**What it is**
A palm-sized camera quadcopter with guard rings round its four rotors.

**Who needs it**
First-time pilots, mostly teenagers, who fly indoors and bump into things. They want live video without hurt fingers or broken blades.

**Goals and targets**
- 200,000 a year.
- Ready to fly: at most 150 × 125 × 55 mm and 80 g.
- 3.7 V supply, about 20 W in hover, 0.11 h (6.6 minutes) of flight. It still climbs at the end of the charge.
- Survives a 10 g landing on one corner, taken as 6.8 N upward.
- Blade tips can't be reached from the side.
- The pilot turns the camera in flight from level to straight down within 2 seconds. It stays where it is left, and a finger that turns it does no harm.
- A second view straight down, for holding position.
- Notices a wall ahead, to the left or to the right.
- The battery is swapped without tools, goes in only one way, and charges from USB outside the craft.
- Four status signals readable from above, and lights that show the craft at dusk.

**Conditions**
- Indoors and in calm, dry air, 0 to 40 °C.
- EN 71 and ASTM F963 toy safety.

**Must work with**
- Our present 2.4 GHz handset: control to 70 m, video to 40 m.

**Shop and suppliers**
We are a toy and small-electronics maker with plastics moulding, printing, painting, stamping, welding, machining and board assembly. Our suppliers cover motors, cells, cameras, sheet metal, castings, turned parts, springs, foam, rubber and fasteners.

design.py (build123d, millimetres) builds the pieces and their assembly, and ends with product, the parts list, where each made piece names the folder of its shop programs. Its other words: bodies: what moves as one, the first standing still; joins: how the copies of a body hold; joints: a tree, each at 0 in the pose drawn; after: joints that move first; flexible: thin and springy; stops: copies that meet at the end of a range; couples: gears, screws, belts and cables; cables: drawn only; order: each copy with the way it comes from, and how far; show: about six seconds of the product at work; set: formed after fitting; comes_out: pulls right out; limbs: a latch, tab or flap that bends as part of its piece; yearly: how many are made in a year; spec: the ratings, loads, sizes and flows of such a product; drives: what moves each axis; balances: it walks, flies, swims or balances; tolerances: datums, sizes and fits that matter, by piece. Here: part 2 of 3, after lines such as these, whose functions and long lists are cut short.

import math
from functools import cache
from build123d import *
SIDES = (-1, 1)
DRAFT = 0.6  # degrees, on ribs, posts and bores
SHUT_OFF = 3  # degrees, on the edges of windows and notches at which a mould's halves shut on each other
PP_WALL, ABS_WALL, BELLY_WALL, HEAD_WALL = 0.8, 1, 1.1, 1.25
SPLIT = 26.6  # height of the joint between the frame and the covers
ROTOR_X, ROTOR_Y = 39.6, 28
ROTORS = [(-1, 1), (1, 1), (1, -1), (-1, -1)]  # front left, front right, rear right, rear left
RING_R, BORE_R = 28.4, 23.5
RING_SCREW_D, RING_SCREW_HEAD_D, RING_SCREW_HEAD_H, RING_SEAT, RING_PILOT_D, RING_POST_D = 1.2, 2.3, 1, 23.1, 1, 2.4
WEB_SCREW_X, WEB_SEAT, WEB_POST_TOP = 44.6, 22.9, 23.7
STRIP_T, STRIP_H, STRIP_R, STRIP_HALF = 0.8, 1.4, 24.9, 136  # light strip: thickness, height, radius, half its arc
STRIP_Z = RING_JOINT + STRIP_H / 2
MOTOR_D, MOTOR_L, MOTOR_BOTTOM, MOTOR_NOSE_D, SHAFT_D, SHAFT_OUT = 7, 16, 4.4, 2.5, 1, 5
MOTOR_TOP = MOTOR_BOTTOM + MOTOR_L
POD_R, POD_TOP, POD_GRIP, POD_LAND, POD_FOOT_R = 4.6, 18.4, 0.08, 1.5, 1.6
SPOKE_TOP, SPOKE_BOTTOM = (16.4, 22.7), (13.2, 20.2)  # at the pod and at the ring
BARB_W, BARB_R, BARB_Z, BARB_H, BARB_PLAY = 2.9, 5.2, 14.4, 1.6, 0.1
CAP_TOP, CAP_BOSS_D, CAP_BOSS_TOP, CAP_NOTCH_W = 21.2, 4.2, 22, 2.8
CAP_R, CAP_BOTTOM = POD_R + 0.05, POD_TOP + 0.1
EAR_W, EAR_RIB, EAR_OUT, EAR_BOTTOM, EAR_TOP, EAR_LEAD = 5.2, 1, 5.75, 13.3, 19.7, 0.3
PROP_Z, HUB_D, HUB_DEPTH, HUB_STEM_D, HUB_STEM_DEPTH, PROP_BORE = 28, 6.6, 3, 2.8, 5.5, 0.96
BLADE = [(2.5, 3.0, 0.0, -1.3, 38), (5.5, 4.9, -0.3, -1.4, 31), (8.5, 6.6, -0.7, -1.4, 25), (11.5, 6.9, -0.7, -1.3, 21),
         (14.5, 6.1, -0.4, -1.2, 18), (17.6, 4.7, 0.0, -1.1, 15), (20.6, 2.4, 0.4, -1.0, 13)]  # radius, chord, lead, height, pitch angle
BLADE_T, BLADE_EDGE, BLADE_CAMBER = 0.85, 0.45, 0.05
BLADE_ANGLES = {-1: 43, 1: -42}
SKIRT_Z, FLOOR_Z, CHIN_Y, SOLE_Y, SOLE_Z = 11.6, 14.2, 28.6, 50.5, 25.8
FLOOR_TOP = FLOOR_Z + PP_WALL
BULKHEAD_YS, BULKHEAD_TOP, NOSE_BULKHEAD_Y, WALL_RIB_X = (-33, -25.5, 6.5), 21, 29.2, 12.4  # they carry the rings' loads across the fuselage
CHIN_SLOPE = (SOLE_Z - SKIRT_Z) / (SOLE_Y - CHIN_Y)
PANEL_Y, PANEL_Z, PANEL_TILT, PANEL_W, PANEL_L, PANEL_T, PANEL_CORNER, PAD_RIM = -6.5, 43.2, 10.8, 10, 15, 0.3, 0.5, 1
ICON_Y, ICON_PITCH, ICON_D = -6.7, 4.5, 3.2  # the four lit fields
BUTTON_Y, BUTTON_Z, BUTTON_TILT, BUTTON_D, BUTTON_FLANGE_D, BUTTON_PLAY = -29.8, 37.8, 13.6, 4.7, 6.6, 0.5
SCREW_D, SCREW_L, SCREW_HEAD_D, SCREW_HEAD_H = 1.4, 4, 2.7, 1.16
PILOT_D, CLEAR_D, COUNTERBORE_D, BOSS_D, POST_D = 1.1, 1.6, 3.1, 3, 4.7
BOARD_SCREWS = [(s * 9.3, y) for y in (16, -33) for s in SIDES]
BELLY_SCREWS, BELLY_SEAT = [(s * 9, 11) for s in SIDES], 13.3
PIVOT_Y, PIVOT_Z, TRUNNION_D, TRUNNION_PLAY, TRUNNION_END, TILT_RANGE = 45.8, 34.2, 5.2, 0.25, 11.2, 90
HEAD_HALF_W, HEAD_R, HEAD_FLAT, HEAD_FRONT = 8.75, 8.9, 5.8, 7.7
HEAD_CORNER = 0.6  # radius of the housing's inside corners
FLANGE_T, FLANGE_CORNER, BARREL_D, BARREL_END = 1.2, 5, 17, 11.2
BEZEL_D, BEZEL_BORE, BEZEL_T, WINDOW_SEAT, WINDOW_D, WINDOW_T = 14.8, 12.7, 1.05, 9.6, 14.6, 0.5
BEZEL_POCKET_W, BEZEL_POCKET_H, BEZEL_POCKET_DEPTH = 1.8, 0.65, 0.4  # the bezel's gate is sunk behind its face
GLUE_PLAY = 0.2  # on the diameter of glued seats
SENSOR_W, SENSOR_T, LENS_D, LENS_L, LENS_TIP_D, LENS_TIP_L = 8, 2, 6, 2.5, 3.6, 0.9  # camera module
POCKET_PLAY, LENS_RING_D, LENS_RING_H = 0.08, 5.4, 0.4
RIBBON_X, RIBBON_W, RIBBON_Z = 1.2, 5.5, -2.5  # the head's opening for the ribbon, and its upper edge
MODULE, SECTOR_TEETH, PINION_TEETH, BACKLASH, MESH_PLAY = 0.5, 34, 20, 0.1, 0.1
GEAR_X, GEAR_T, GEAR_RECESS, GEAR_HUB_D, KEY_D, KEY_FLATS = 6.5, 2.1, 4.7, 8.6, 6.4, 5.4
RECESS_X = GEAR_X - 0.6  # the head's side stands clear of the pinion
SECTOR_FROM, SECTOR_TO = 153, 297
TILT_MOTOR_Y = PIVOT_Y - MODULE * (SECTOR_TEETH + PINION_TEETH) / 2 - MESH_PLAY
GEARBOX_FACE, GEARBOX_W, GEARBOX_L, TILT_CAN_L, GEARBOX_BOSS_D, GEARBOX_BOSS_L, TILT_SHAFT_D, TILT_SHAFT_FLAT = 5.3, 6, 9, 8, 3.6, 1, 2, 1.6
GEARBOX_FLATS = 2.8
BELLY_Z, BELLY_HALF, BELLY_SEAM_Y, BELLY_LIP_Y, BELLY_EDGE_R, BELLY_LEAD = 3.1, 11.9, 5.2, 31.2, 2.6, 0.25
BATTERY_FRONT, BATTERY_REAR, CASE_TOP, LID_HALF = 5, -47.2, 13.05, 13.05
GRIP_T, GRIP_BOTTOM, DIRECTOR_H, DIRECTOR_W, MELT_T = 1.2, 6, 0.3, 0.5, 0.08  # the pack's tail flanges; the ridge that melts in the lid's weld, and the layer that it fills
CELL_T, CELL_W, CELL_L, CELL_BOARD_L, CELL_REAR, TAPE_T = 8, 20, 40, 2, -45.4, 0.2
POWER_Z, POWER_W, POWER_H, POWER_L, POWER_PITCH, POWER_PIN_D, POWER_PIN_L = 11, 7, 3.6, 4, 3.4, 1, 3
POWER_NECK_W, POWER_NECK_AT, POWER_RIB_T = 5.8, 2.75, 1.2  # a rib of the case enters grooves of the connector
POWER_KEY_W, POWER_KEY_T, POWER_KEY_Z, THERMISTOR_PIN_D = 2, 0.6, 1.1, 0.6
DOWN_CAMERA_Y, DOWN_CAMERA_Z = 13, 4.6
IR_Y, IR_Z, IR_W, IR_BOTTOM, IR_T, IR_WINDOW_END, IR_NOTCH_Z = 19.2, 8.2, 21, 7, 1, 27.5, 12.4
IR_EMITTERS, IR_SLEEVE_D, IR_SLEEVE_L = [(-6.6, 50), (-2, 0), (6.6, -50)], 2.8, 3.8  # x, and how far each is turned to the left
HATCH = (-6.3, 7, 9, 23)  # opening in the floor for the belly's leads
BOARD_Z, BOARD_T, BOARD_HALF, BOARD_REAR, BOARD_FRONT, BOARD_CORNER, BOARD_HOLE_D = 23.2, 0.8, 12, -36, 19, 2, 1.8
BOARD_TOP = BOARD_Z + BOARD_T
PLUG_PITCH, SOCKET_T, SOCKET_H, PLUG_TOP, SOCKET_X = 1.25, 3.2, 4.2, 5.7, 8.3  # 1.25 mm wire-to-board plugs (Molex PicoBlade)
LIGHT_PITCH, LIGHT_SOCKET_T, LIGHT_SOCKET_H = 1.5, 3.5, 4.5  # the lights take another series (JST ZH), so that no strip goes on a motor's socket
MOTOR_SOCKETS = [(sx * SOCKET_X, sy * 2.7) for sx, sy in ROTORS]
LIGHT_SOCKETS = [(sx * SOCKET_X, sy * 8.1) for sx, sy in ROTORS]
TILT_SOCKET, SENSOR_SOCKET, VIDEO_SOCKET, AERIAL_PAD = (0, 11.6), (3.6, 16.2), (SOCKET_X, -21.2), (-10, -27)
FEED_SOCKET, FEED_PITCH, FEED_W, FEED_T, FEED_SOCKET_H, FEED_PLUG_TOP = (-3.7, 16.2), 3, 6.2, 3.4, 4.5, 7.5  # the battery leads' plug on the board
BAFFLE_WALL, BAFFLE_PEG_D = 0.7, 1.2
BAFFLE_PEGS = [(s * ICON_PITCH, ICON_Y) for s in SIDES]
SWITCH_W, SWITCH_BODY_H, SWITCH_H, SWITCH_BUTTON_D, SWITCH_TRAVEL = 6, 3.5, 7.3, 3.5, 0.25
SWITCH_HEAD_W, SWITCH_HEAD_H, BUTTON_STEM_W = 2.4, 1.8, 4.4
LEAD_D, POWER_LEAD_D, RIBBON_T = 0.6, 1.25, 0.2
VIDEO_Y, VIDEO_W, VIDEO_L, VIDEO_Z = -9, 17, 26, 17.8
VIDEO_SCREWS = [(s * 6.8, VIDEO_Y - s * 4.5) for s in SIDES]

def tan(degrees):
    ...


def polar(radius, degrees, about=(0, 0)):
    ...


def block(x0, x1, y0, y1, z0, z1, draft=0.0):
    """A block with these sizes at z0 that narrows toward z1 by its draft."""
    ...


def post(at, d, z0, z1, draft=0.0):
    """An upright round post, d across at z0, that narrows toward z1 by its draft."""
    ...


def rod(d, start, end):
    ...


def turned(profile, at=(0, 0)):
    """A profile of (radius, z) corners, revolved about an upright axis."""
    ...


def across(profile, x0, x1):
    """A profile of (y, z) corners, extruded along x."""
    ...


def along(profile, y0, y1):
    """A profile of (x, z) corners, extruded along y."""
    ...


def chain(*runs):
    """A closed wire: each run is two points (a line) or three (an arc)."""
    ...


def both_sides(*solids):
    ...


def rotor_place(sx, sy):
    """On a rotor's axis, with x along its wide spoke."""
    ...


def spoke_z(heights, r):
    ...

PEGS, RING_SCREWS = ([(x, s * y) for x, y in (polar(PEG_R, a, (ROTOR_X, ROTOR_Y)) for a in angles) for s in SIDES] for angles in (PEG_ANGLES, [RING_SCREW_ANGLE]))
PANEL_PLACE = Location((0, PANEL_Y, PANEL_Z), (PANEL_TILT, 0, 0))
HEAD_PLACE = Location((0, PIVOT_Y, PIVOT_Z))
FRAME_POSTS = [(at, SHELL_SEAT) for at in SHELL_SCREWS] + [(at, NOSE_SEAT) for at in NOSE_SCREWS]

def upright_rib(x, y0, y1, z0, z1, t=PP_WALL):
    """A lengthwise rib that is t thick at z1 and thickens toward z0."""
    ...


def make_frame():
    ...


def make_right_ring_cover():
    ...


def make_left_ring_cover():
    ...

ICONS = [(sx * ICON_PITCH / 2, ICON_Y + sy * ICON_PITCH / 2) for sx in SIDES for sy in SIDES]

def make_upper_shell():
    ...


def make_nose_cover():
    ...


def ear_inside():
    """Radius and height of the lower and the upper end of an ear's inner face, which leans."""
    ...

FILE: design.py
def make_motor_cap():
    inner, (tip, root) = MOTOR_D / 2 + 0.08, ear_inside()
    with BuildPart() as ears:
        with BuildSketch(Plane.XZ):
            Polygon(tip, (tip[0] + EAR_LEAD, EAR_BOTTOM), (EAR_OUT, EAR_BOTTOM), (EAR_OUT - 0.1, EAR_TOP - 0.6), (POD_R - 0.2, EAR_TOP), (POD_R - 0.2, CAP_BOTTOM), root, align=None)
        revolve(axis=Axis.Z)
        add(block(0, 8, -EAR_W / 2, EAR_W / 2, EAR_BOTTOM, EAR_TOP, DRAFT), mode=Mode.INTERSECT)
        add(block(0, 8, -EAR_W / 2 + EAR_RIB, EAR_W / 2 - EAR_RIB, BARB_Z - BARB_PLAY, EAR_TOP, -DRAFT), mode=Mode.SUBTRACT)
    with BuildPart() as cap:
        with BuildSketch(Plane.XZ):
            Polygon((inner + 0.25, CAP_BOTTOM), (CAP_R, CAP_BOTTOM), (POD_R, CAP_TOP - 0.7), (POD_R - 0.6, CAP_TOP), (CAP_BOSS_D / 2, CAP_TOP), (CAP_BOSS_D / 2 - 0.05, CAP_BOSS_TOP),
                    (MOTOR_NOSE_D / 2 + 0.1, CAP_BOSS_TOP), (MOTOR_NOSE_D / 2 + 0.1, MOTOR_TOP), (inner, MOTOR_TOP), (inner, POD_TOP + 0.4), align=None)
        revolve(axis=Axis.Z)
        with PolarLocations(0, 3):  # a notch over each spoke
            add(block(3.1, 6, -CAP_NOTCH_W / 2, CAP_NOTCH_W / 2, POD_TOP, CAP_TOP), mode=Mode.SUBTRACT)
        with PolarLocations(0, 3, 60):
            add(ears.part)
    return cap.part


def blade_line(row, hand, u, lift=0.0):
    """A point of a blade's camber line; u runs from -1 at the trailing edge to 1 at the leading edge."""
    radius, chord, lead, height, pitch = row
    y, z = polar(u * chord / 2, pitch)
    return Vector(radius, hand * (lead + y), height + z + BLADE_CAMBER * chord * (1 - u * u) + lift)


def blade(hand):
    def section(row):
        thick = BLADE_T / math.cos(math.radians(row[4])) / 2
        upper, lower = ([blade_line(row, hand, u, s * (BLADE_EDGE / 2 if u else thick)) for u in (-1, 0, 1)] for s in (1, -1))
        return chain(upper, (upper[2], lower[2]), lower[::-1], (lower[0], upper[0]))
    return Solid.make_loft([section(row) for row in BLADE])


def propeller(hand):
    """hand: 1 turns anticlockwise from above, -1 clockwise."""
    r, stem, bore, floor = HUB_D / 2, HUB_STEM_D / 2, PROP_BORE / 2, MOTOR_TOP + SHAFT_OUT - PROP_Z
    with BuildPart() as prop:
        with BuildSketch(Plane.XZ):
            with BuildLine():
                Polyline((0, r), (0, -HUB_STEM_DEPTH), (stem, -HUB_STEM_DEPTH), (stem, -HUB_DEPTH), (r - 0.2, -HUB_DEPTH), (r, -HUB_DEPTH + 0.3), (r, 0))
                RadiusArc((r, 0), (0, r), -r)
            make_face()
        revolve(axis=Axis.Z)
        with PolarLocations(0, 2):
            add(blade(hand))
        add(turned([(stem, -HUB_DEPTH - 0.1), (r - 0.8, -HUB_DEPTH - 0.1), (r - 0.87, 0.3), (stem + 0.07, 1.3)]), mode=Mode.SUBTRACT)  # cored from below
        add(block(0.5 - r, r - 0.5, -0.35, 0.35, 0.2 - HUB_DEPTH, 1.35, -DRAFT))  # a rib ties the blades' roots to the stem
        add(turned([(0, -HUB_STEM_DEPTH), (bore + 0.3, -HUB_STEM_DEPTH), (bore, -HUB_STEM_DEPTH + 0.3), (bore, floor), (0, floor)]), mode=Mode.SUBTRACT)
    return prop.part


def make_clockwise_propeller():
    return propeller(-1)


def make_anticlockwise_propeller():
    return propeller(1)


def head_profile(x, inset, front):
    """The head in side view: square above and in front, round about its axis at the lower rear."""
    r = HEAD_R - inset
    a, b, c, d, e, f = [(x, y, z) for y, z in ((front, r), (-r, r), (-r, 0), polar(r, 225), (0, -r), (front, -r))]
    return chain((a, b), (b, c), (c, d, e), (e, f), (f, a))


def head_octagon(y, inset):
    w, h, cut = HEAD_HALF_W - inset, HEAD_R - inset, HEAD_HALF_W - HEAD_FLAT - 0.6 * inset
    return Wire.make_polygon([(sx * u, y, sz * v) for sx, sz, flip in ((1, 1, 1), (-1, 1, -1), (-1, -1, 1), (1, -1, -1)) for u, v in ((w, h - cut), (w - cut, h))[::flip]])


def head_room(wall):
    """The head's hollow, which opens to the front."""
    with BuildPart() as room:
        add(Solid.make_loft([head_octagon(HEAD_FRONT + 1, wall), head_octagon(-HEAD_R, wall + 0.2)], True))
        extrude(Face(head_profile(-10, wall, HEAD_FRONT + 1)), amount=20, dir=(1, 0, 0), mode=Mode.INTERSECT)
        add(Solid.make_loft([Wire.make_polygon([(RECESS_X - wall - e, y, GEAR_RECESS + wall + e), (12, y, GEAR_RECESS + wall + e), (12, y, -12), (RECESS_X - wall - e, y, -12)])
                             for y, e in ((GEAR_RECESS + wall - 0.2, 0), (-10, 0.15))], True), mode=Mode.SUBTRACT)
    return room.part


def gear_recess():
    """Room for the gear in the head's right side, with round corners."""
    with BuildPart() as recess:
        add(block(RECESS_X, 12, -12, GEAR_RECESS, -12, GEAR_RECESS))
        fillet(recess.edges(), HEAD_CORNER)
    return recess.part


def key_shape(x0, x1, more=0.0):
    return rod(KEY_D + more, (x0, 0, 0), (x1, 0, 0)) & block(x0, x1, -KEY_D, KEY_D, -(KEY_FLATS + more) / 2, (KEY_FLATS + more) / 2)


def make_camera_housing():
    with BuildPart() as hollow:  # its corners are round
        add(head_room(HEAD_WALL + HEAD_CORNER))
        offset(amount=HEAD_CORNER, kind=Kind.ARC)
    with BuildPart() as housing:
        add(Solid.make_loft([head_profile(x, abs(x - HEAD_FLAT) * tan(DRAFT), HEAD_FRONT) for x in (-HEAD_HALF_W, HEAD_FLAT, HEAD_HALF_W)], True))
        for sx in SIDES:  # chamfers on the long edges
            for sz in SIDES:
                add(along([(sx * (HEAD_FLAT - 1), sz * (HEAD_R + 1)), (sx * (HEAD_HALF_W + 1), sz * (HEAD_R + 1)), (sx * (HEAD_HALF_W + 1), sz * (HEAD_R + HEAD_FLAT - HEAD_HALF_W - 1))], -10, 10), mode=Mode.SUBTRACT)
        add([gear_recess(), hollow.part], mode=Mode.SUBTRACT)
        add([rod(KEY_D + 1.2, (RECESS_X, 0, 0), (GEAR_X, 0, 0)), key_shape(GEAR_X, HEAD_HALF_W, 0.06)])  # the gear's shoulder and key
        with Locations(Rot(0, 90, 0), Rot(0, -90, 0)):
            add(turned([(0, HEAD_HALF_W), (TRUNNION_D / 2, HEAD_HALF_W), (TRUNNION_D / 2, TRUNNION_END - 0.3), (TRUNNION_D / 2 - 0.3, TRUNNION_END), (0, TRUNNION_END)]))
        add([post((0, 0), 3.2, TRUNNION_END, floor, 1).moved(Rot(0, s * 90, 0)) for s, floor in ((1, RECESS_X), (-1, HEAD_HALF_W))], mode=Mode.SUBTRACT)
        add(ribbon_slot(), mode=Mode.SUBTRACT)
    return housing.part


def ribbon_slot():
    """The ribbon leaves from near the tilt axis."""
    section = lambda y, e: Wire.make_polygon([(RIBBON_X + s * (RIBBON_W / 2 + e), y, z) for s in SIDES for z in (RIBBON_Z + e, -HEAD_R - 0.6 - e)[::s]])
    return Solid.make_loft([section(-HEAD_R - 0.2, 0), section(HEAD_FRONT + 0.5, 0.2)], True)


def make_camera_front():
    """Built along z, which becomes the lens's axis; z = 0 is the camera's tilt axis."""
    face = HEAD_FRONT + FLANGE_T
    with BuildPart() as front:
        with BuildSketch(Plane.XY.offset(HEAD_FRONT)):
            RectangleRounded(2 * HEAD_HALF_W, 2 * HEAD_R, FLANGE_CORNER)
        extrude(amount=FLANGE_T)
        add(turned([(0, HEAD_FRONT), (BARREL_D / 2 + 3, HEAD_FRONT), (BARREL_D / 2 + 0.4, face), (0, face)]), mode=Mode.INTERSECT)  # its corners blend into the barrel
        seat = BEZEL_D / 2
        add(turned([(BEZEL_BORE / 2, face), (BARREL_D / 2, face), (BARREL_D / 2 - 0.03, BARREL_END - 0.2), (BARREL_D / 2 - 0.2, BARREL_END), (seat + 0.3, BARREL_END),
                    (seat, BARREL_END - 0.3), (seat, WINDOW_SEAT), (BEZEL_BORE / 2, WINDOW_SEAT)]))
        with BuildSketch(Plane.XY.offset(HEAD_FRONT)):  # spigot into the housing
            add(Face(head_octagon(0, HEAD_WALL + 0.12)).moved(Rot(90, 0, 0)))
            add(Face(head_octagon(0, HEAD_WALL + ABS_WALL + 0.15)).moved(Rot(90, 0, 0)), mode=Mode.SUBTRACT)
        extrude(amount=1.5, dir=(0, 0, -1))
        r = (LENS_D + GLUE_PLAY) / 2
        w = SENSOR_W / 2 + POCKET_PLAY
        add(turned([(r, HEAD_FRONT), (r, HEAD_FRONT - 2), (r + 0.3, HEAD_FRONT - 2.3), (r + 1.2, HEAD_FRONT - 2.3), (r + 1.2, HEAD_FRONT)]))  # the module's socket
        for s in SIDES:  # two walls hold the sensor's square body level
            add(block(0.5 - w, w - 0.5, s * (w - 0.04), s * (w + HEAD_WALL), HEAD_FRONT, HEAD_FRONT - LENS_L - 1, DRAFT))
        add(post((0, 0), LENS_RING_D, face, face + LENS_RING_H, 20))
        add(post((0, 0), LENS_TIP_D + 2 * GLUE_PLAY, HEAD_FRONT, face + LENS_RING_H), mode=Mode.SUBTRACT)
    return front.part


def make_lens_bezel():
    with BuildPart() as bezel:
        with BuildSketch(Plane.XZ):
            r = (BEZEL_D - GLUE_PLAY) / 2
            Polygon((BEZEL_BORE / 2, 0), (r - 0.15, 0), (r, 0.15), (r, BEZEL_T - 0.1), (r - 0.1, BEZEL_T), (BEZEL_BORE / 2 + 0.2, BEZEL_T), (BEZEL_BORE / 2, BEZEL_T - 0.2), align=None)
        revolve(axis=Axis.Z)
        add(block(r - BEZEL_POCKET_DEPTH, r + 1, -BEZEL_POCKET_W / 2, BEZEL_POCKET_W / 2, 0, BEZEL_POCKET_H), mode=Mode.SUBTRACT)
    return bezel.part


def make_lens_window():
    with BuildPart() as window:
        with BuildSketch():
            Circle(WINDOW_D / 2)
        extrude(amount=WINDOW_T)
    return window.part


def make_icon_panel():
    with BuildPart() as panel:
        with BuildSketch():
            RectangleRounded(PANEL_W, PANEL_L, PANEL_CORNER)
        extrude(amount=PANEL_T)
    return panel.part


def make_power_button():
    slope = Plane(Location((0, BUTTON_Y, BUTTON_Z), (BUTTON_TILT, 0, 0)))
    at, end, under = (0, BUTTON_Y), BOARD_TOP + SWITCH_H - SWITCH_HEAD_H, ABS_WALL + BUTTON_PLAY
    above_flange = block(-6, 6, -6, 6, -under - 0.4, 5).moved(slope.location)
    with BuildPart() as flange:  # lies under the roof
        add(post(at, BUTTON_FLANGE_D, 33, 40))
        add(block(-6, 6, -6, 6, -under, -under - 0.9).moved(slope.location), mode=Mode.INTERSECT)
    with BuildPart() as button:
        add(post(at, BUTTON_D, 34, 40))
        add(block(-6, 6, -6, 6, 0, -under - 0.5).moved(slope.location), mode=Mode.INTERSECT)
        add(flange.part)
        square = lambda w, z0, z1, draft=0.0: block(-w / 2, w / 2, BUTTON_Y - w / 2, BUTTON_Y + w / 2, z0, z1, draft)
        add(square(BUTTON_STEM_W, end, BUTTON_Z, -DRAFT) - above_flange)  # pressed on the switch's square head, which holds and clocks it
        bore, seat = SWITCH_HEAD_W - 0.04, end + SWITCH_HEAD_H + 0.1
        add([square(bore + 0.5, end, end + 0.25, 45), square(bore, end, seat), square(bore, seat, BUTTON_Z - 1.6, 1)], mode=Mode.SUBTRACT)
        with BuildSketch(slope):  # the moulded power sign
            Circle(0.7)
            with Locations((0, 1.5)):
                Rectangle(0.6, 3)
        extrude(amount=-0.15, mode=Mode.SUBTRACT)
    return button.part


@cache
def belly_form(y0, y1, top, chin, wall=0.0):
    """The belly's section between y0 and y1; with chin, its front slopes up to the frame's."""
    with BuildPart() as form:
        add(block(-BELLY_HALF + wall, BELLY_HALF - wall, y0 + wall, y1 - wall, top + 0.01 * bool(wall), BELLY_Z + wall, 1))
        if chin:
            y = lambda z: CHIN_Y - BELLY_LEAD + (z - SKIRT_Z - wall * math.hypot(1, CHIN_SLOPE)) / CHIN_SLOPE
            add(across([(y(0), 0), (y(20), 20), (60, 20), (60, 0)], -20, 20), mode=Mode.SUBTRACT)
            fillet(form.edges().filter_by(Axis.X).filter_by(lambda e: e.center().Z < BELLY_Z + 2 and e.center().Y > y0 + 5), 6 - wall)
            edges = form.edges().filter_by(lambda e: abs(e.center().X) > 5 and e.center().Z < top - 1 and e.center().Y > y0 + 2)
        else:
            edges = form.edges().filter_by(lambda e: e.center().Z < BELLY_Z + 2 and e.center().Y < y1 - 2)
        fillet(edges, BELLY_EDGE_R - wall)
    return form.part


def connector_rib(face, way, top):
    """The rib that holds half of the battery connector, and the notches for that half."""
    y, sill = face + way * POWER_NECK_AT, POWER_Z - POWER_H / 2
    rib = block(-POWER_W / 2 - 1.5, POWER_W / 2 + 1.5, y - POWER_RIB_T / 2, y + POWER_RIB_T / 2, BELLY_Z + 0.5, top, DRAFT)
    webs = both_sides(block(POWER_W / 2 + 0.3, POWER_W / 2 + 1.5, face + way * 0.6, y, BELLY_Z + 0.5, top - 1, DRAFT))  # they tie it to the end wall
    return rib.fuse(*webs), [block(-POWER_NECK_W / 2 - 0.1, POWER_NECK_W / 2 + 0.1, y - 1, y + 1, sill, top, -DRAFT),
                             block(-POWER_W / 2 - 0.1, POWER_W / 2 + 0.1, face - 1.2, face + 1.2, sill, top, -SHUT_OFF)]


def belly_post(at):
    """A post of the belly cover and the room for its screw."""
    return post(at, POST_D + 0.55, BELLY_Z, FLOOR_Z, DRAFT), [post(at, COUNTERBORE_D, BELLY_SEAT, BELLY_Z - 1, -DRAFT), post(at, CLEAR_D, BELLY_SEAT, FLOOR_Z)]


def infrared_window():
    """The opening across the chin, and the notches by which it runs on through the side walls. The driver reaches the nose cover's screws through it.."""
    x, y = IR_W / 2 + 0.2, IR_Y - IR_T / 2 - 0.08
    return block(-x, x, y, IR_WINDOW_END, BELLY_Z, FLOOR_Z), both_sides(block(x, BELLY_HALF + 1, y + 0.4, IR_WINDOW_END - 0.15, IR_NOTCH_Z, BELLY_Z - 1, -SHUT_OFF))


def make_belly_cover():
    form = lambda wall: belly_form(BELLY_SEAM_Y, 40, FLOOR_Z, True, wall)
    rib, notches = connector_rib(BELLY_SEAM_Y, 1, FLOOR_Z)
    eye, w, shoulder = (0, DOWN_CAMERA_Y), SENSOR_W / 2 + POCKET_PLAY, DOWN_CAMERA_Z + 2.3
    window, side_notches = infrared_window()
    with BuildPart() as inside:
        add([rib, block(-w - 0.5, w + 0.5, BELLY_SEAM_Y + POWER_NECK_AT, DOWN_CAMERA_Y + w + 0.1, BELLY_Z, shoulder, DRAFT), *(belly_post(at)[0] for at in BELLY_SCREWS)])
        add(form(BELLY_WALL / 2), mode=Mode.INTERSECT)
    with BuildPart() as rails:  # they hold the camera's square body straight, carry the infrared module and screen its emitters from the receiver
        add(both_sides(upright_rib(w + BELLY_WALL / 2 + 0.05, BELLY_SEAM_Y + POWER_NECK_AT, IR_WINDOW_END + 1, BELLY_Z, IR_Z + 4.5, BELLY_WALL)))
        add(block(-8, 8, 0, IR_Y - 2, shoulder + 1.5, FLOOR_Z, -DRAFT), mode=Mode.SUBTRACT)
        add(block(-8, 8, IR_Y - IR_T / 2 - 0.08, IR_Y + IR_T / 2 + 0.08, IR_BOTTOM, FLOOR_Z, -DRAFT), mode=Mode.SUBTRACT)
        add(form(0), mode=Mode.INTERSECT)
    with BuildPart() as cover:
        add(form(0))
        add(form(BELLY_WALL), mode=Mode.SUBTRACT)
        add([window, *side_notches, block(-BELLY_HALF, BELLY_HALF, BELLY_LIP_Y, 40, BELLY_Z, FLOOR_Z)], mode=Mode.SUBTRACT)
        add([inside.part, rails.part])
        add(notches + [room for at in BELLY_SCREWS for room in belly_post(at)[1]], mode=Mode.SUBTRACT)
        r, tip = (LENS_D + GLUE_PLAY) / 2, LENS_TIP_D / 2 + GLUE_PLAY
        add(turned([(0, 0), (tip + 0.8, 0), (tip + 0.8, BELLY_Z), (tip, BELLY_Z + 0.6), (tip, DOWN_CAMERA_Z), (r, DOWN_CAMERA_Z),
                    (r, shoulder - 0.3), (r + 0.3, shoulder), (0, shoulder)], eye), mode=Mode.SUBTRACT)  # seat and window of the downward camera
    return cover.part


def make_battery_case():
    form = lambda wall: belly_form(BATTERY_REAR, BATTERY_FRONT, CASE_TOP, False, wall)
    rib, notches = connector_rib(BATTERY_FRONT, -1, CASE_TOP)
    with BuildPart() as case:
        add(form(0))
        add(form(BELLY_WALL), mode=Mode.SUBTRACT)
        add(rib)
        add(notches, mode=Mode.SUBTRACT)
        shoulder = CELL_REAR + CELL_L + 0.3  # these ribs keep the cell off the connector in a crash
        add(both_sides((block(CELL_W / 2 - 2.1, BELLY_HALF, shoulder, shoulder + 1.2, BELLY_Z, CASE_TOP - 1, DRAFT) & form(BELLY_WALL / 2)).solid()))
        # Fingers pull the pack out by these flanges
        flange = along([(BELLY_HALF - 0.6, CASE_TOP), (LID_HALF, CASE_TOP), (LID_HALF - 0.1, GRIP_BOTTOM + 1.5), (BELLY_HALF - 0.6, GRIP_BOTTOM)], BATTERY_REAR, 0)
        add(both_sides((flange & block(0, 20, BATTERY_REAR, BATTERY_REAR + GRIP_T, CASE_TOP, BELLY_Z, 1)).solid()))
    return case.part


def make_battery_lid():
    inside = BELLY_HALF - BELLY_WALL - 0.08
    with BuildPart() as lid:  # its edges run on the frame's lugs
        add(block(-LID_HALF, LID_HALF, BATTERY_REAR, BATTERY_FRONT, CASE_TOP, CASE_TOP + ABS_WALL))
        chamfer(lid.edges().filter_by(Axis.Z).group_by(Axis.Y)[-1], 1)
        add(both_sides(block(inside - ABS_WALL, inside, BATTERY_REAR + BELLY_WALL + 0.08, BATTERY_FRONT - BELLY_WALL - 0.08, CASE_TOP, CASE_TOP - 0.6)))
        lead_in = [(BATTERY_FRONT - 2.5, CASE_TOP), (BATTERY_FRONT, CASE_TOP), (BATTERY_FRONT, CASE_TOP + 0.5)]
        add(both_sides(across(lead_in, BELLY_HALF + 0.05, LID_HALF)), mode=Mode.SUBTRACT)
    return lid.part


def lid_as_moulded():
    """The lid before it is welded: an energy director stands in a shallow relief over the case's rim, which its melt fills.."""
    x, rear, front, root = BELLY_HALF - BELLY_WALL / 2, BATTERY_REAR + BELLY_WALL / 2, BATTERY_FRONT - BELLY_WALL / 2, CASE_TOP + MELT_T

    def band(width, height, draft):
        frustum = lambda s: block(-x - s * width / 2, x + s * width / 2, rear - s * width / 2, front + s * width / 2, root, root - height, s * draft)
        return frustum(1) - [frustum(-1), block(-POWER_W / 2 - 0.3, POWER_W / 2 + 0.3, 0, 10, 0, FLOOR_Z)]

    with BuildPart() as lid:
        add(make_battery_lid())
        add(band(BELLY_WALL, MELT_T, 0), mode=Mode.SUBTRACT)
        add(band(DIRECTOR_W, DIRECTOR_H, 35))
    return lid.part


def tooth(teeth, angle):
    """Flanks and tip of one involute tooth, anticlockwise, as runs of points."""
    pitch = MODULE * teeth / 2
    base, root, tip = pitch * math.cos(math.radians(20)), pitch - 1.25 * MODULE, pitch + MODULE
    involute = lambda r: math.sqrt((r / base) ** 2 - 1) - math.acos(base / r)
    half = lambda r: math.degrees((math.pi * MODULE / 2 - BACKLASH / 2) / (2 * pitch) + involute(pitch) - involute(max(r, base)))
    up, down = ([polar(r, angle + s * half(r)) for r in (root, max(base, root + 0.15), pitch, tip)] for s in SIDES)
    return [up[:2], up[1:], [up[3], down[3]], down[:0:-1], down[1::-1]]


def toothed(teeth, angles, closing=()):
    """A face with teeth at these angles; closing: corners that finish a sector's outline."""
    runs = []
    for angle in angles:
        flanks = tooth(teeth, angle)
        runs += [[runs[-1][-1], flanks[0][0]], *flanks] if runs else flanks
    corners = [runs[-1][-1], *closing, runs[0][0]]
    return Face(chain(*runs, *zip(corners, corners[1:])))


def make_tilt_gear():
    step = 360 / SECTOR_TEETH
    angles = [a for k in range(SECTOR_TEETH) if SECTOR_FROM < (a := k * step) < SECTOR_TO]
    with BuildPart() as gear:
        with BuildSketch():
            add(toothed(SECTOR_TEETH, angles, [(2, -2), (-2, 2)]))
            Circle(GEAR_HUB_D / 2)
            with BuildSketch(mode=Mode.SUBTRACT):  # two flats key it to the head
                Circle(KEY_D / 2)
                Rectangle(KEY_D, KEY_FLATS, mode=Mode.INTERSECT)
        extrude(amount=GEAR_T)
    return gear.part


def d_shaft(more=0.0):
    with BuildSketch() as section:
        Circle((TILT_SHAFT_D + more) / 2)
        with Locations((0, TILT_SHAFT_FLAT - TILT_SHAFT_D / 2 + more / 2)):
            Rectangle(3, 2, align=(Align.CENTER, Align.MIN), mode=Mode.SUBTRACT)
    return section.sketch


def make_tilt_pinion():
    with BuildPart() as pinion:
        with BuildSketch():
            add(toothed(PINION_TEETH, [(k + 0.5) * 360 / PINION_TEETH for k in range(PINION_TEETH)]))
            add(d_shaft(-0.04), mode=Mode.SUBTRACT)
        extrude(amount=GEAR_T)
    return pinion.part


BAFFLE_TOP = PANEL_Z - 2.1

def make_light_baffle():
    half, cell = ICON_PITCH + BAFFLE_WALL / 2, (ICON_PITCH - BAFFLE_WALL) / 2
    with BuildPart() as baffle:  # four chimneys from the board's LEDs to the panel
        add(block(-half, half, ICON_Y - half, ICON_Y + half, BAFFLE_TOP + 1, BOARD_TOP, -DRAFT))
        add([block(x - cell, x + cell, y - cell, y + cell, BAFFLE_TOP + 1, BOARD_TOP, DRAFT) for x, y in ICONS], mode=Mode.SUBTRACT)
        add(block(-8, 8, -8, 8, 0, 5).moved(Location((0, PANEL_Y, BAFFLE_TOP), (PANEL_TILT, 0, 0))), mode=Mode.SUBTRACT)
        r, end = BAFFLE_PEG_D / 2 + 0.04, BOARD_Z - 0.4
        add([turned([(0, end), (r - 0.2, end), (r, end + 0.3), (r, BOARD_TOP), (0, BOARD_TOP)], at) for at in BAFFLE_PEGS])
    return baffle.part


SOCKETS = {"Two-pole": [(at, 90) for at in MOTOR_SOCKETS], "Light": [(at, 90) for at in LIGHT_SOCKETS],
           "Three-pole": [(TILT_SOCKET, 0)], "Four-pole": [(SENSOR_SOCKET, 0)], "Five-pole": [(VIDEO_SOCKET, 90)]}  # place and turn


def make_flight_board():
    with BuildPart() as board:
        with BuildSketch():
            with Locations((0, (BOARD_FRONT + BOARD_REAR) / 2)):
                RectangleRounded(2 * BOARD_HALF, BOARD_FRONT - BOARD_REAR, BOARD_CORNER)
            with Locations(*BOARD_SCREWS):
                Circle(BOARD_HOLE_D / 2, mode=Mode.SUBTRACT)
            with Locations(*BAFFLE_PEGS):
                Circle(BAFFLE_PEG_D / 2, mode=Mode.SUBTRACT)
        extrude(amount=BOARD_T)
    return board.part


def pad(width, length, thickness):
    with BuildPart() as tape:
        with BuildSketch():
            RectangleRounded(width, length, 1)
        extrude(amount=thickness)
    return tape.part


# Bought parts

def make_motor():
    with BuildPart() as can:
        Cylinder(MOTOR_D / 2, MOTOR_L, align=(Align.CENTER, Align.CENTER, Align.MAX))
        fillet(can.edges().group_by(Axis.Z)[-1], 0.3)
        Cylinder(MOTOR_NOSE_D / 2, 1)
        with Locations((0, 0, 0.5)):
            Hole(SHAFT_D / 2 + 0.03, MOTOR_L - 1.5)
    return can.part


def make_motor_shaft():
    with BuildPart() as shaft:
        with Locations((0, 0, SHAFT_OUT)):
            Cylinder(SHAFT_D / 2, SHAFT_OUT + MOTOR_L - 3, align=(Align.CENTER, Align.CENTER, Align.MAX))
        chamfer(shaft.edges().group_by(Axis.Z)[-1], 0.1)
    return shaft.part


def make_tilt_motor():
    """z = 0 is the gearbox's face; its boss has two flats."""
    w = GEARBOX_W / 2
    with BuildPart() as motor:
        add(block(-w, w, -w, w, -GEARBOX_L, 0))
        fillet(motor.edges().filter_by(Axis.Z), 0.8)
        add(post((0, 0), GEARBOX_W - 0.02, -GEARBOX_L, -GEARBOX_L - TILT_CAN_L))
        add(post((0, 0), GEARBOX_BOSS_D, 0, GEARBOX_BOSS_L) & block(-GEARBOX_FLATS / 2, GEARBOX_FLATS / 2, -w, w, 0, GEARBOX_BOSS_L))
        add(post((0, 0), TILT_SHAFT_D + 0.06, -3, GEARBOX_BOSS_L), mode=Mode.SUBTRACT)
    return motor.part


def make_tilt_motor_shaft():
    with BuildPart() as shaft:
        shoulder = GEAR_X - GEARBOX_FACE
        add(post((0, 0), TILT_SHAFT_D, -2.95, shoulder + GEAR_T))
        add(block(-2, 2, TILT_SHAFT_FLAT - TILT_SHAFT_D / 2, 2, shoulder, shoulder + GEAR_T), mode=Mode.SUBTRACT)
    return shaft.part


def make_camera_module():
    """z = 0 is the shoulder of the lens barrel; it looks along +z."""
    w = SENSOR_W / 2
    with BuildPart() as module:
        add([block(-w, w, -w, w, -LENS_L - SENSOR_T, -LENS_L), post((0, 0), LENS_D, -LENS_L, 0), post((0, 0), LENS_TIP_D, 0, LENS_TIP_L)])
        add(turned([(0, LENS_TIP_L - 0.3), (0.8, LENS_TIP_L - 0.4), (1.4, LENS_TIP_L), (0, LENS_TIP_L)]), mode=Mode.SUBTRACT)
    return module.part


def make_video_board():
    w, l = VIDEO_W / 2, VIDEO_L / 2
    with BuildPart() as board:
        add(block(-w, w, -l, l, 0, BOARD_T))
        add([block(-3.5, 3.5, -3, 4, BOARD_T, 1.7), block(-7, -4.5, -2, 1.2, BOARD_T, 1.5), block(-6, -1, -10.5, -6, BOARD_T, 2), block(1.5, 4.4, -9, -7.4, BOARD_T, 1.9)])  # chip, crystal, memory, regulator
        add(both_sides(block(0.6, 7.6, l - 3.4, l, BOARD_T, 1.8)))  # sockets for the two ribbons
        add([post((x, y - VIDEO_Y), CLEAR_D, 0, BOARD_T) for x, y in VIDEO_SCREWS], mode=Mode.SUBTRACT)
    return board.part


def make_infrared_module():
    """Each emitter sits in a black sleeve that ends at the belly's skin, as does the receiver's lens."""
    r, face = IR_SLEEVE_D / 2, IR_T / 2
    with BuildPart() as module:
        for x, turn in IR_EMITTERS:
            with Locations(Location((x, face, 0), turn) * Rot(-90, 0, 0)):
                add(turned([(0, -0.4), (r, -0.4), (r, IR_SLEEVE_L), (r - 0.2, IR_SLEEVE_L), (r - 0.2, IR_SLEEVE_L - 1), (r - 0.5, IR_SLEEVE_L - 0.3), (0, IR_SLEEVE_L - 0.1)]))
        add(block(-IR_W, IR_W, -face, -5, -5, 5), mode=Mode.SUBTRACT)
        add(block(-IR_W / 2, IR_W / 2, -face, face, IR_BOTTOM - IR_Z, FLOOR_Z - IR_Z - 0.05))
        add(block(0.5, 3.5, face, face + 2.6, -1.2, 1.8))  # receiver
        with Locations(Pos(2, face + 2.6, 0) * Rot(-90, 0, 0)):
            add(turned([(0, 0), (1.1, 0), (0.8, 0.8), (0, 1.1)]))
    return module.part


def make_light_strip():
    with BuildPart() as strip:
        with BuildSketch(Plane.XZ.rotated((0, 0, -STRIP_HALF))):
            with Locations((STRIP_R, 0)):
                RectangleRounded(STRIP_T, STRIP_H, 0.3)
        revolve(axis=Axis.Z, revolution_arc=2 * STRIP_HALF)
    return strip.part


def make_cell():
    with BuildPart() as cell:
        add(block(-CELL_W / 2, CELL_W / 2, 0, CELL_L, 0, CELL_T))
        fillet(cell.edges().filter_by(Axis.Y), 0.3 * CELL_T)
        fillet(cell.faces().sort_by(Axis.Y)[0].edges(), 0.12 * CELL_T)
    return cell.part


def make_cell_protection():
    with BuildPart() as board:
        add(block(-CELL_W / 2 + 2.4, CELL_W / 2 - 2.4, CELL_L, CELL_L + CELL_BOARD_L, CELL_T - 3.9, CELL_T - 0.3))
        fillet(board.faces().sort_by(Axis.Y)[-1].edges(), 0.4)
    return board.part


def power_connector(top, pins):
    """y = 0 is the mating face and the body lies at +y; pins: it has the pins, or else their sockets. The key leads the pins, so that a plug turned over butts on the face."""
    key = lambda more, y: block(-POWER_KEY_W / 2 - more, POWER_KEY_W / 2 + more, 0, y, POWER_KEY_Z - POWER_KEY_T / 2 - more, POWER_KEY_Z + POWER_KEY_T / 2 + more)
    xs = (-POWER_PITCH / 2, POWER_PITCH / 2)
    with BuildPart() as half:
        add(block(-POWER_W / 2, POWER_W / 2, 0, POWER_L, -POWER_H / 2, top - POWER_Z - 0.15))
        add(both_sides(block(POWER_NECK_W / 2, POWER_W, POWER_NECK_AT - POWER_RIB_T / 2 - 0.02, POWER_NECK_AT + POWER_RIB_T / 2 + 0.02, -5, 5)), mode=Mode.SUBTRACT)
        if pins:
            add([key(0, -POWER_PIN_L - 0.6), *(rod(POWER_PIN_D, (x, 0, 0), (x, -POWER_PIN_L, 0)) for x in xs)])
        else:
            add([key(0.15, POWER_PIN_L + 0.6), *(rod(POWER_PIN_D, (x, 0, 0), (x, POWER_PIN_L + 0.2, 0)) for x in xs)], mode=Mode.SUBTRACT)
            add(rod(THERMISTOR_PIN_D, (0, 0, -POWER_KEY_Z), (0, POWER_PIN_L, -POWER_KEY_Z)), mode=Mode.SUBTRACT)  # the charging lead's third pin
    return half.part


def feed_body(inset, z0, z1):
    """The section of the battery leads' plug and socket, keyed by two cut corners."""
    w, t, cut = FEED_W / 2 - inset, FEED_T / 2 - inset, 1 - 0.6 * inset
    corners = [(-w, -t), (w, -t), (w, t - cut), (w - cut, t), (cut - w, t), (-w, t - cut)]
    return Solid.extrude(Face(Wire.make_polygon([(x, y, z0) for x, y in corners])), (0, 0, z1 - z0))


def make_feed_socket():
    with BuildPart() as housing:
        add(feed_body(0, 0, FEED_SOCKET_H))
        add(feed_body(0.5, 1, FEED_SOCKET_H), mode=Mode.SUBTRACT)
    return housing.part


def make_feed_plug():
    with BuildPart() as housing:
        add([feed_body(0.49, 1, FEED_SOCKET_H + 0.1), feed_body(0, FEED_SOCKET_H + 0.1, FEED_PLUG_TOP)])
    return housing.part


def socket(poles, pitch=PLUG_PITCH, thickness=SOCKET_T, height=SOCKET_H):
    w, t = (pitch * (poles - 1) + 3) / 2, thickness / 2
    with BuildPart() as housing:
        add(block(-w, w, -t, t, 0, height))
        add([block(-w + 0.5, w - 0.5, -t + 0.5, t - 0.5, 1.4, height), block(-0.5, 0.5, 0, t, 1.4, height)], mode=Mode.SUBTRACT)
    return housing.part


def plug(poles, pitch=PLUG_PITCH, thickness=SOCKET_T):
    w, t = (pitch * (poles - 1) + 3) / 2, thickness / 2
    with BuildPart() as housing:
        add([block(-w + 0.49, w - 0.49, -t + 0.49, t - 0.49, 1.4, PLUG_TOP), block(-w, w, -t + 0.49, t - 0.49, PLUG_TOP - 0.8, PLUG_TOP), block(-0.45, 0.45, 0, t, 1.8, PLUG_TOP)])  # with its key
    return housing.part


def make_switch():
    w = SWITCH_W / 2
    with BuildPart() as body:
        add(block(-w, w, -w, w, 0, SWITCH_BODY_H))
        with GridLocations(7.5, 4.5, 2, 2):
            add(block(-0.75, 0.75, -0.35, 0.35, 0, 0.3))
        add(post((0, 0), SWITCH_BUTTON_D + 0.2, SWITCH_BODY_H - 0.8 - SWITCH_TRAVEL, SWITCH_BODY_H), mode=Mode.SUBTRACT)
    return body.part


def make_switch_plunger():
    with BuildPart() as plunger:
        w, shoulder = SWITCH_HEAD_W / 2, SWITCH_H - SWITCH_HEAD_H
        add([post((0, 0), SWITCH_BUTTON_D, SWITCH_BODY_H - 0.8, shoulder), block(-w, w, -w, w, shoulder, SWITCH_H)])
        chamfer(plunger.faces().sort_by(Axis.Z)[-1].edges(), 0.15)
    return plunger.part


def tapping_screw(d, head_d, head_h):
    r, head = d / 2, head_d / 2
    with BuildPart() as screw:
        add(turned([(0, -SCREW_L), (0.1 * d, -SCREW_L), (r, 0.8 * d - SCREW_L), (r, 0), (head, 0), (head, 0.58 * head_h), (0.68 * head, head_h), (0, head_h)]))
        with PolarLocations(0, 2, 0, 180):
            add(block(-r, r, -0.17, 0.17, 0.45 * head_h, head_h), mode=Mode.SUBTRACT)
    return screw.part


def make_screw():
    return tapping_screw(SCREW_D, SCREW_HEAD_D, SCREW_HEAD_H)


def make_ring_screw():
    return tapping_screw(RING_SCREW_D, RING_SCREW_HEAD_D, RING_SCREW_HEAD_H)


# Leads

def lead(d, finish, corners, radius=None, bodies=()):
    """A cable along straight runs that are joined by bends; bodies: what carries its first points, if not the airframe."""
    corners, radius = [Vector(p) for p in corners], radius or 3.1 * d
    ways = [(b - a).normalized() for a, b in zip(corners, corners[1:])]
    points = [(corners[0], ways[0])]
    for corner, before, after in zip(corners[1:], ways, ways[1:]):
        reach = radius * tan(before.get_angle(after) / 2)
        points += [(corner - before * reach, before), (corner + after * reach, after)]
    points.append((corners[-1], ways[-1]))
    points = [p for k, p in enumerate(points) if k == 0 or (p[0] - points[k - 1][0]).length > 0.15]
    carriers = [*bodies, *["airframe"] * len(points)]
    return {"d": d, "finish": finish, "through": [[body, [round(v, 2) for v in p], [round(v, 3) for v in way]] for body, (p, way) in zip(carriers, points)]}


def into_plug(x, y, z):
    """From the side of the board, at height z, up and over into a plug."""
    side, top = math.copysign(BOARD_HALF + 0.5, x), BOARD_TOP + PLUG_TOP
    return [(side, y, z), (side, y, top + 2.3), (x, y, top + 2.3), (x, y, top)]


def motor_lead(rotor, at, pole, finish):
    """pole: -1 is plus. On either side of the craft it ends on pin 1, the socket's rear pin."""
    place, r = rotor_place(*rotor), MOTOR_D / 2 + 0.5
    side = -rotor[0] * pole * LEAD_D / 2
    in_channel = lambda radius: (radius, side, spoke_z(SPOKE_TOP, radius) - PP_WALL - 0.45)
    local = [(0.2, side, MOTOR_BOTTOM), (0.2, side, MOTOR_BOTTOM - 1.9), (r, side, MOTOR_BOTTOM - 1.9), in_channel(r), in_channel(BORE_R + 5.8)]
    y = at[1] + pole * PLUG_PITCH / 2
    return lead(LEAD_D, finish, [*((place * Pos(p)).position for p in local), (rotor[0] * 19, y, 24.4), *into_plug(at[0], y, 24.6)])


def light_lead(rotor, at, pole, finish):
    """pole: -1 is plus. At the front as at the rear it ends on pin 1, the socket's rear pin."""
    sx, sy = rotor
    on_ring = lambda r: (lambda p: (sx * p[0], sy * p[1], STRIP_Z))(polar(r, 2.5 - STRIP_HALF - 1.5 * sy * pole, (ROTOR_X, ROTOR_Y)))
    y = at[1] + pole * LIGHT_PITCH / 2
    return lead(LEAD_D, finish, [on_ring(STRIP_R + STRIP_T / 2), on_ring(STRIP_R + 2), (sx * 17.5, y, STRIP_Z), *into_plug(at[0], y, STRIP_Z)])


def power_leads(pole, finish):
    """pole: -1 is plus. From the protection board round a bend to the pack's socket; from the belly's plug forward, up past the board's edge and over into its socket."""
    pin, lane, x, y, bend = pole * POWER_PITCH / 2, -4 + 0.75 * pole, FEED_SOCKET[0] + pole * FEED_PITCH / 2, FEED_SOCKET[1], 3 * POWER_LEAD_D
    face, back, low, top = CELL_REAR + CELL_L + CELL_BOARD_L + POWER_LEAD_D / 2, BELLY_SEAM_Y + POWER_L, FLOOR_TOP + 1.2, BOARD_TOP + FEED_PLUG_TOP
    return [lead(POWER_LEAD_D, finish, [(pole * 7, face, POWER_Z), (pin, face, POWER_Z), (pin, BATTERY_FRONT - POWER_L, POWER_Z)], bend, ["battery"] * 4),
            lead(POWER_LEAD_D, finish, [(pin, back, POWER_Z), (pin, back + 2.3, POWER_Z), (lane, back + 6.6, low), (lane, y + 7.8, low), (x, y + 7.8, top + 4), (x, y, top + 4), (x, y, top)], bend)]


def all_leads():
    plug_top, video_top = BOARD_TOP + PLUG_TOP, VIDEO_Z + BOARD_T
    can_end, video_front = GEARBOX_FACE - GEARBOX_L - TILT_CAN_L, VIDEO_Y + VIDEO_L / 2
    poles = lambda n: [(k - (n - 1) / 2) * PLUG_PITCH for k in range(n)]
    colours = ("red pvc", "black pvc", "yellow pvc", "white pvc")
    leads = [motor_lead(rotor, at, pole, finish) for rotor, at in zip(ROTORS, MOTOR_SOCKETS)
             for pole, finish in zip(SIDES, ("red pvc", "blue pvc") if rotor[0] * rotor[1] < 0 else ("white pvc", "black pvc"))]
    leads += [light_lead(rotor, at, pole, finish) for rotor, at in zip(ROTORS, LIGHT_SOCKETS) for pole, finish in zip(SIDES, colours)]
    leads += [cable for pole, finish in zip(SIDES, colours) for cable in power_leads(pole, finish)]
    face, z = CELL_REAR + CELL_L + CELL_BOARD_L + 0.2, POWER_Z - POWER_KEY_Z
    leads.append(lead(0.4, "yellow pvc", [(4, face, z - 0.4), (0, face, z), (0, BATTERY_FRONT - POWER_L, z)], 2, ["battery"] * 4))  # the thermistor's
    for u, finish in zip(poles(3)[::2], colours):  # the tilt motor's plug has its middle pole empty
        x, y, z = TILT_SOCKET[0] + u, TILT_SOCKET[1], PIVOT_Z + u / 2
        leads.append(lead(0.4, finish, [(can_end + 0.3, TILT_MOTOR_Y - GEARBOX_W / 2 + 0.1, z), (can_end + 0.3, y + 5, z), (can_end + 4, y, z), (x, y, z), (x, y, plug_top)]))
    for u, finish in zip(poles(4), colours):
        x, y, lane = SENSOR_SOCKET[0] + u, SENSOR_SOCKET[1], HATCH[1] - 1.6 + u / 2
        leads.append(lead(0.5, finish, [(lane, IR_Y, FLOOR_Z - 0.05), (lane, IR_Y, FLOOR_TOP + 1), (lane, BOARD_FRONT + 1.2, BOARD_Z - 3), (lane, BOARD_FRONT + 1.2, SPLIT),
                                        (x, BOARD_FRONT + 1.2, plug_top + 2), (x, y, plug_top + 2), (x, y, plug_top)]))
        x, y = VIDEO_SOCKET[0], VIDEO_SOCKET[1] + u - PLUG_PITCH / 2  # its plug's fifth pole is empty
        leads.append(lead(LEAD_D, finish, [(VIDEO_W / 2 - 1, y + 2, video_top), (VIDEO_W / 2 - 1, y + 2, video_top + 2.5), *into_plug(x, y, video_top + 2.5)]))
    x, y = AERIAL_PAD  # two quarter-wave wire aerials, open at their far ends
    leads.append(lead(0.6, "white pvc", [(x, y, BOARD_TOP), (x, y, SPLIT + 0.6), (x - 1, -46, SPLIT + 0.6), (x + 7, -50, SPLIT + 0.6)]))
    leads.append(lead(0.6, "grey pvc", [(-7.5, -21, video_top), (-7.5, -21, BULKHEAD_TOP + 0.7), (-11.6, -25, BULKHEAD_TOP + 0.7), (-11.6, -45.5, BULKHEAD_TOP + 0.7)]))
    # The front ribbon folds once, at rest, over the sensor's back and passes the tilt axis; from there it bends freely, never tighter than R6
    sensor_y, way_z = PIVOT_Y + HEAD_FRONT - LENS_L - SENSOR_T + 0.4, SPLIT + 2.2
    fold = [(RIBBON_X, y, PIVOT_Z + z) for y, z in ((sensor_y, SENSOR_W / 2), (sensor_y, 6.2), (PIVOT_Y, 6.2), (PIVOT_Y, 3))]
    free = [(RIBBON_X, PIVOT_Y, PIVOT_Z + 3), (RIBBON_X, PIVOT_Y, way_z), (RIBBON_X, NOSE_BULKHEAD_Y - 2, way_z), (RIBBON_X, BOARD_FRONT + 1, video_top + 2.2),
            (-4, video_front + 3, video_top + 0.5), (-4, video_front, video_top + 0.5)]
    ribbon = lead(RIBBON_T, "orange polyimide", fold, 1.7, ["camera"] * 6)
    ribbon["through"] += lead(RIBBON_T, "orange polyimide", free, 7)["through"][2:]
    leads.append(ribbon)
    base, rise = DOWN_CAMERA_Z + LENS_L + SENSOR_T / 2, IR_Y - IR_T / 2 - 0.3
    leads.append(lead(RIBBON_T, "orange polyimide", [(0, DOWN_CAMERA_Y + SENSOR_W / 2, base), (0, rise, base), (0, rise, video_top + 0.5), (4, video_front + 4, video_top + 0.5),
                                                   (4, video_front, video_top + 0.5)], 1.3))
    return leads


if __name__ == "__main__":
    motor, shaft, cap, strip, screw, camera = make_motor(), make_motor_shaft(), make_motor_cap(), make_light_strip(), make_screw(), make_camera_module()
    clockwise, anticlockwise, ring_screw = make_clockwise_propeller(), make_anticlockwise_propeller(), make_ring_screw()
    socket_2, plug_2 = socket(2), plug(2)
    light_socket, light_plug = socket(2, LIGHT_PITCH, LIGHT_SOCKET_T, LIGHT_SOCKET_H), plug(2, LIGHT_PITCH, LIGHT_SOCKET_T)
    over_rotor = lambda rotor, z, turn=0: Location((rotor[0] * ROTOR_X, rotor[1] * ROTOR_Y, z), turn)
    on_board = lambda at, turn=0: Location((*at, BOARD_TOP), turn)
    from_below = lambda at, z: Location((*at, z), (180, 0, 0))
    crosswise = lambda x, y: Pos(x, y, PIVOT_Z) * Location(Plane.YZ)
    lens = HEAD_PLACE * Rot(-90, 0, 0)
    cell = Location((0, CELL_REAR, BELLY_Z + BELLY_WALL + TAPE_T))
    assembly = Compound(children=[
        Location() * make_frame(),  # Frame-1
        Location() * make_right_ring_cover(),  # Right ring cover-1
        Location() * make_left_ring_cover(),  # Left ring cover-1
        Location() * make_upper_shell(),  # Upper shell-1
        Location() * make_nose_cover(),  # Nose cover-1
        Location() * make_belly_cover(),  # Belly cover-1
        Location() * make_power_button(),  # Power button-1
        PANEL_PLACE * Pos(0, 0, -PANEL_T) * make_icon_panel(),  # Icon panel-1
        *[over_rotor(r, MOTOR_TOP) * motor for r in ROTORS[::2]],  # Motor
        *[over_rotor(r, MOTOR_TOP) * shaft for r in ROTORS[::2]],  # Motor shaft
        *[over_rotor(r, MOTOR_TOP) * motor for r in ROTORS[1::2]],  # Reverse motor
        *[over_rotor(r, MOTOR_TOP) * shaft for r in ROTORS[1::2]],  # Reverse motor shaft
        *[rotor_place(*r) * cap for r in ROTORS],  # Motor cap
        *[over_rotor(r, PROP_Z, BLADE_ANGLES[-1]) * clockwise for r in ROTORS[::2]],  # Clockwise propeller
        *[over_rotor(r, PROP_Z, BLADE_ANGLES[1]) * anticlockwise for r in ROTORS[1::2]],  # Anticlockwise propeller
        *[over_rotor(r, STRIP_Z, 90 - 90 * r[0]) * strip for r in ROTORS],  # Light strip
        HEAD_PLACE * make_camera_housing(),  # Camera housing-1
        lens * make_camera_front(),  # Camera front-1
        lens * Pos(0, 0, WINDOW_SEAT) * make_lens_window(),  # Lens window-1
        lens * Pos(0, 0, WINDOW_SEAT + WINDOW_T) * make_lens_bezel(),  # Lens bezel-1
        lens * Pos(0, 0, HEAD_FRONT) * camera,  # Camera module-1
        from_below((0, DOWN_CAMERA_Y), DOWN_CAMERA_Z) * camera,  # Camera module-2
        crosswise(GEAR_X, PIVOT_Y) * make_tilt_gear(),  # Tilt gear-1
        crosswise(GEAR_X, TILT_MOTOR_Y) * make_tilt_pinion(),  # Tilt pinion-1
        crosswise(GEARBOX_FACE, TILT_MOTOR_Y) * make_tilt_motor(),  # Tilt motor-1
        crosswise(GEARBOX_FACE, TILT_MOTOR_Y) * make_tilt_motor_shaft(),  # Tilt motor shaft-1
        Pos(0, 0, BOARD_Z) * make_flight_board(),  # Flight board-1
        Location() * make_light_baffle(),  # Light baffle-1
        on_board((0, BUTTON_Y)) * make_switch(),  # Power switch-1
        on_board((0, BUTTON_Y)) * make_switch_plunger(),  # Switch plunger-1
        *[on_board(*place) * socket_2 for place in SOCKETS["Two-pole"]],  # Two-pole socket
        *[on_board(*place) * plug_2 for place in SOCKETS["Two-pole"]],  # Two-pole plug
        *[on_board(*place) * light_socket for place in SOCKETS["Light"]],  # Light socket
        *[on_board(*place) * light_plug for place in SOCKETS["Light"]],  # Light plug
        *[on_board(*place) * socket(3) for place in SOCKETS["Three-pole"]],  # Three-pole socket
        *[on_board(*place) * plug(3) for place in SOCKETS["Three-pole"]],  # Three-pole plug
        *[on_board(*place) * socket(4) for place in SOCKETS["Four-pole"]],  # Four-pole socket
        *[on_board(*place) * plug(4) for place in SOCKETS["Four-pole"]],  # Four-pole plug
        *[on_board(*place) * socket(5) for place in SOCKETS["Five-pole"]],  # Five-pole socket
        *[on_board(*place) * plug(5) for place in SOCKETS["Five-pole"]],  # Five-pole plug
        on_board(FEED_SOCKET) * make_feed_socket(),  # Feed socket-1
        on_board(FEED_SOCKET) * make_feed_plug(),  # Feed plug-1
        Pos(0, VIDEO_Y, VIDEO_Z) * make_video_board(),  # Video board-1
        Pos(0, IR_Y, IR_Z) * make_infrared_module(),  # Infrared module-1
        Pos(0, BELLY_SEAM_Y, POWER_Z) * power_connector(FLOOR_Z, True),  # Battery plug-1
        Location() * make_battery_case(),  # Battery case-1
        Location() * make_battery_lid(),  # Battery lid-1
        cell * Pos(0, CELL_L / 2, -TAPE_T) * pad(CELL_W - 6, CELL_L - 10, TAPE_T),  # Cell tape-1
        cell * make_cell(),  # Cell-1
        cell * make_cell_protection(),  # Cell protection-1
        Location((0, BATTERY_FRONT, POWER_Z), 180) * power_connector(CASE_TOP, False),  # Battery socket-1
        *[on_board(at) * screw for at in BOARD_SCREWS],  # Screw
        *[from_below(at, seat) * screw for at, seat in FRAME_POSTS],  # Screw
        *[from_below((s * WEB_SCREW_X, 0), WEB_SEAT) * screw for s in SIDES],  # Screw
        *[from_below(at, BELLY_SEAT) * screw for at in BELLY_SCREWS],  # Screw
        *[Pos(*at, VIDEO_Z + BOARD_T) * screw for at in VIDEO_SCREWS],  # Screw
        *[from_below((s * x, y), RING_SEAT) * ring_screw for s in SIDES for x, y in RING_SCREWS],  # Ring screw
    ])

GREY, BLACK = "#aeb2b4 plastic", "#1c1c1c plastic"
UP, DOWN, RIGHT, AHEAD, ASTERN = [0, 0, 1], [0, 0, -1], [1, 0, 0], [0, 1, 0], [0, -1, 0]
ROTOR_NAMES = ["front left rotor", "front right rotor", "rear right rotor", "rear left rotor"]
PROPELLERS = ["Clockwise propeller-1", "Anticlockwise propeller-1", "Clockwise propeller-2", "Anticlockwise propeller-2"]
MOTORS = ["Motor-1", "Reverse motor-1", "Motor-2", "Reverse motor-2"]
SHAFTS = [name.replace("-", " shaft-") for name in MOTORS]
# The winding suits the sagging pack: 0.50 mN m/A and 0.41 ohm, behind 45 milliohm of MOSFET and leads each and 60 milliohm of pack in common.
# 71 g hovers at 35200 rpm, 2.6 V, 1.6 A and 0.74 mN m (0.81 at the rear). Full throttle gives 113 g at 2.5 A each on a fresh cell,
# 97 g at 41000 rpm on a half-charged one (3.7 V) and 89 g at 3.5 V; worked out, not measured.
MOTOR = "coreless motor 7 x 16, shaft 1, 3.7 V, 19000 rpm/V, 2.5 A, clockwise, 70 mm leads red (plus) and blue"
REVERSE_MOTOR = "coreless motor 7 x 16, shaft 1, 3.7 V, 19000 rpm/V, 2.5 A, anticlockwise, 70 mm leads white (plus) and black"
# Four stages give the head 102 degrees a second at 3 V and hold it unpowered. The clutch slips at the stops and under a finger, with 2 N on the teeth.
# It runs while the handset's key is held, and for 2 s against the level stop at power-up. Sizes and ratings assumed
TILT_MOTOR = "micro planetary gear motor 6 x 17, 700:1, 3 V, 0.1 A, 29 rpm, 0.004 N m, with slip clutch 0.01 N m"
CELL = "lithium polymer pouch cell 802040, 8 x 20 x 42, 3.7 V, 680 mAh, 20 C, with protection board and thermistor"
SWITCH = "tactile switch 6 x 6 x 7.3, surface mount, square head 2.4, 1.6 N"
copies = lambda name, first, last: [f"{name}-{k}" for k in range(first, last + 1)]
BOARD_SOCKETS, BOARD_PLUGS = ([name for kind, places in SOCKETS.items() for name in copies(f"{kind} {half}", 1, len(places))] for half in ("socket", "plug"))
made = lambda folder, material, finish: {"folder": folder, "material": material, "finish": finish}
bought = lambda name, material, finish, grams: {"bought": name, "material": material, "finish": finish, "grams": grams}
put = lambda names, way, travel: {"put": [names] if isinstance(names, str) else names, "from": way, "travel": travel}
first = lambda *names: {"put": list(names)}
spin = lambda turns: {name: 360 * turns for name in ROTOR_NAMES}

product = {
    "name": "Ring-guard camera quadcopter",
    "yearly": 200000,
    "pieces": {
        "Frame": made("frame", "PP", GREY),
        "Right ring cover": made("right_ring_cover", "PP", "#aeb2b4 translucent plastic"),
        "Left ring cover": made("left_ring_cover", "PP", "#aeb2b4 translucent plastic"),
        "Upper shell": made("upper_shell", "ABS", GREY),
        "Nose cover": made("nose_cover", "ABS", GREY),
        "Belly cover": made("belly_cover", "ABS", GREY),
        "Power button": made("power_button", "ABS", GREY),
        "Icon panel": made("icon_panel", "PC", "#2a2a2a plastic"),  # opal diffusing film printed black round four icons; the print is left off
        "Motor cap": made("motor_cap", "PP", "#8f9395 plastic"),
        "Clockwise propeller": made("clockwise_propeller", "PP", BLACK),
        "Anticlockwise propeller": made("anticlockwise_propeller", "PP", BLACK),
        "Camera housing": made("camera_housing", "ABS", BLACK),
        "Camera front": made("camera_front", "ABS", BLACK),
        "Lens window": made("lens_window", "PC", "clear"),  # a flat guard; the lens is the camera module's
        "Lens bezel": made("lens_bezel", "ABS", "silver paint"),
        "Tilt gear": made("tilt_gear", "acetal (POM)", BLACK),
        "Tilt pinion": made("tilt_pinion", "PA6", BLACK),
        "Flight board": made("flight_board", "FR4", "green"),
        "Light baffle": made("light_baffle", "PP", "white plastic"),  # its walls reflect the LEDs' light up to the panel
        "Battery case": made("battery_case", "ABS", GREY),
        "Battery lid": {**made("battery_lid", "ABS", GREY), "set": True},
        "Motor": bought(MOTOR, "steel, nickel plated", "nickel", 2.7),
        "Motor shaft": bought(MOTOR, "stainless steel", "steel", 0.15),
        "Reverse motor": bought(REVERSE_MOTOR, "steel, nickel plated", "nickel", 2.7),
        "Reverse motor shaft": bought(REVERSE_MOTOR, "stainless steel", "steel", 0.15),
        "Tilt motor": bought(TILT_MOTOR, "steel and plastic", "black plastic", 1.35),
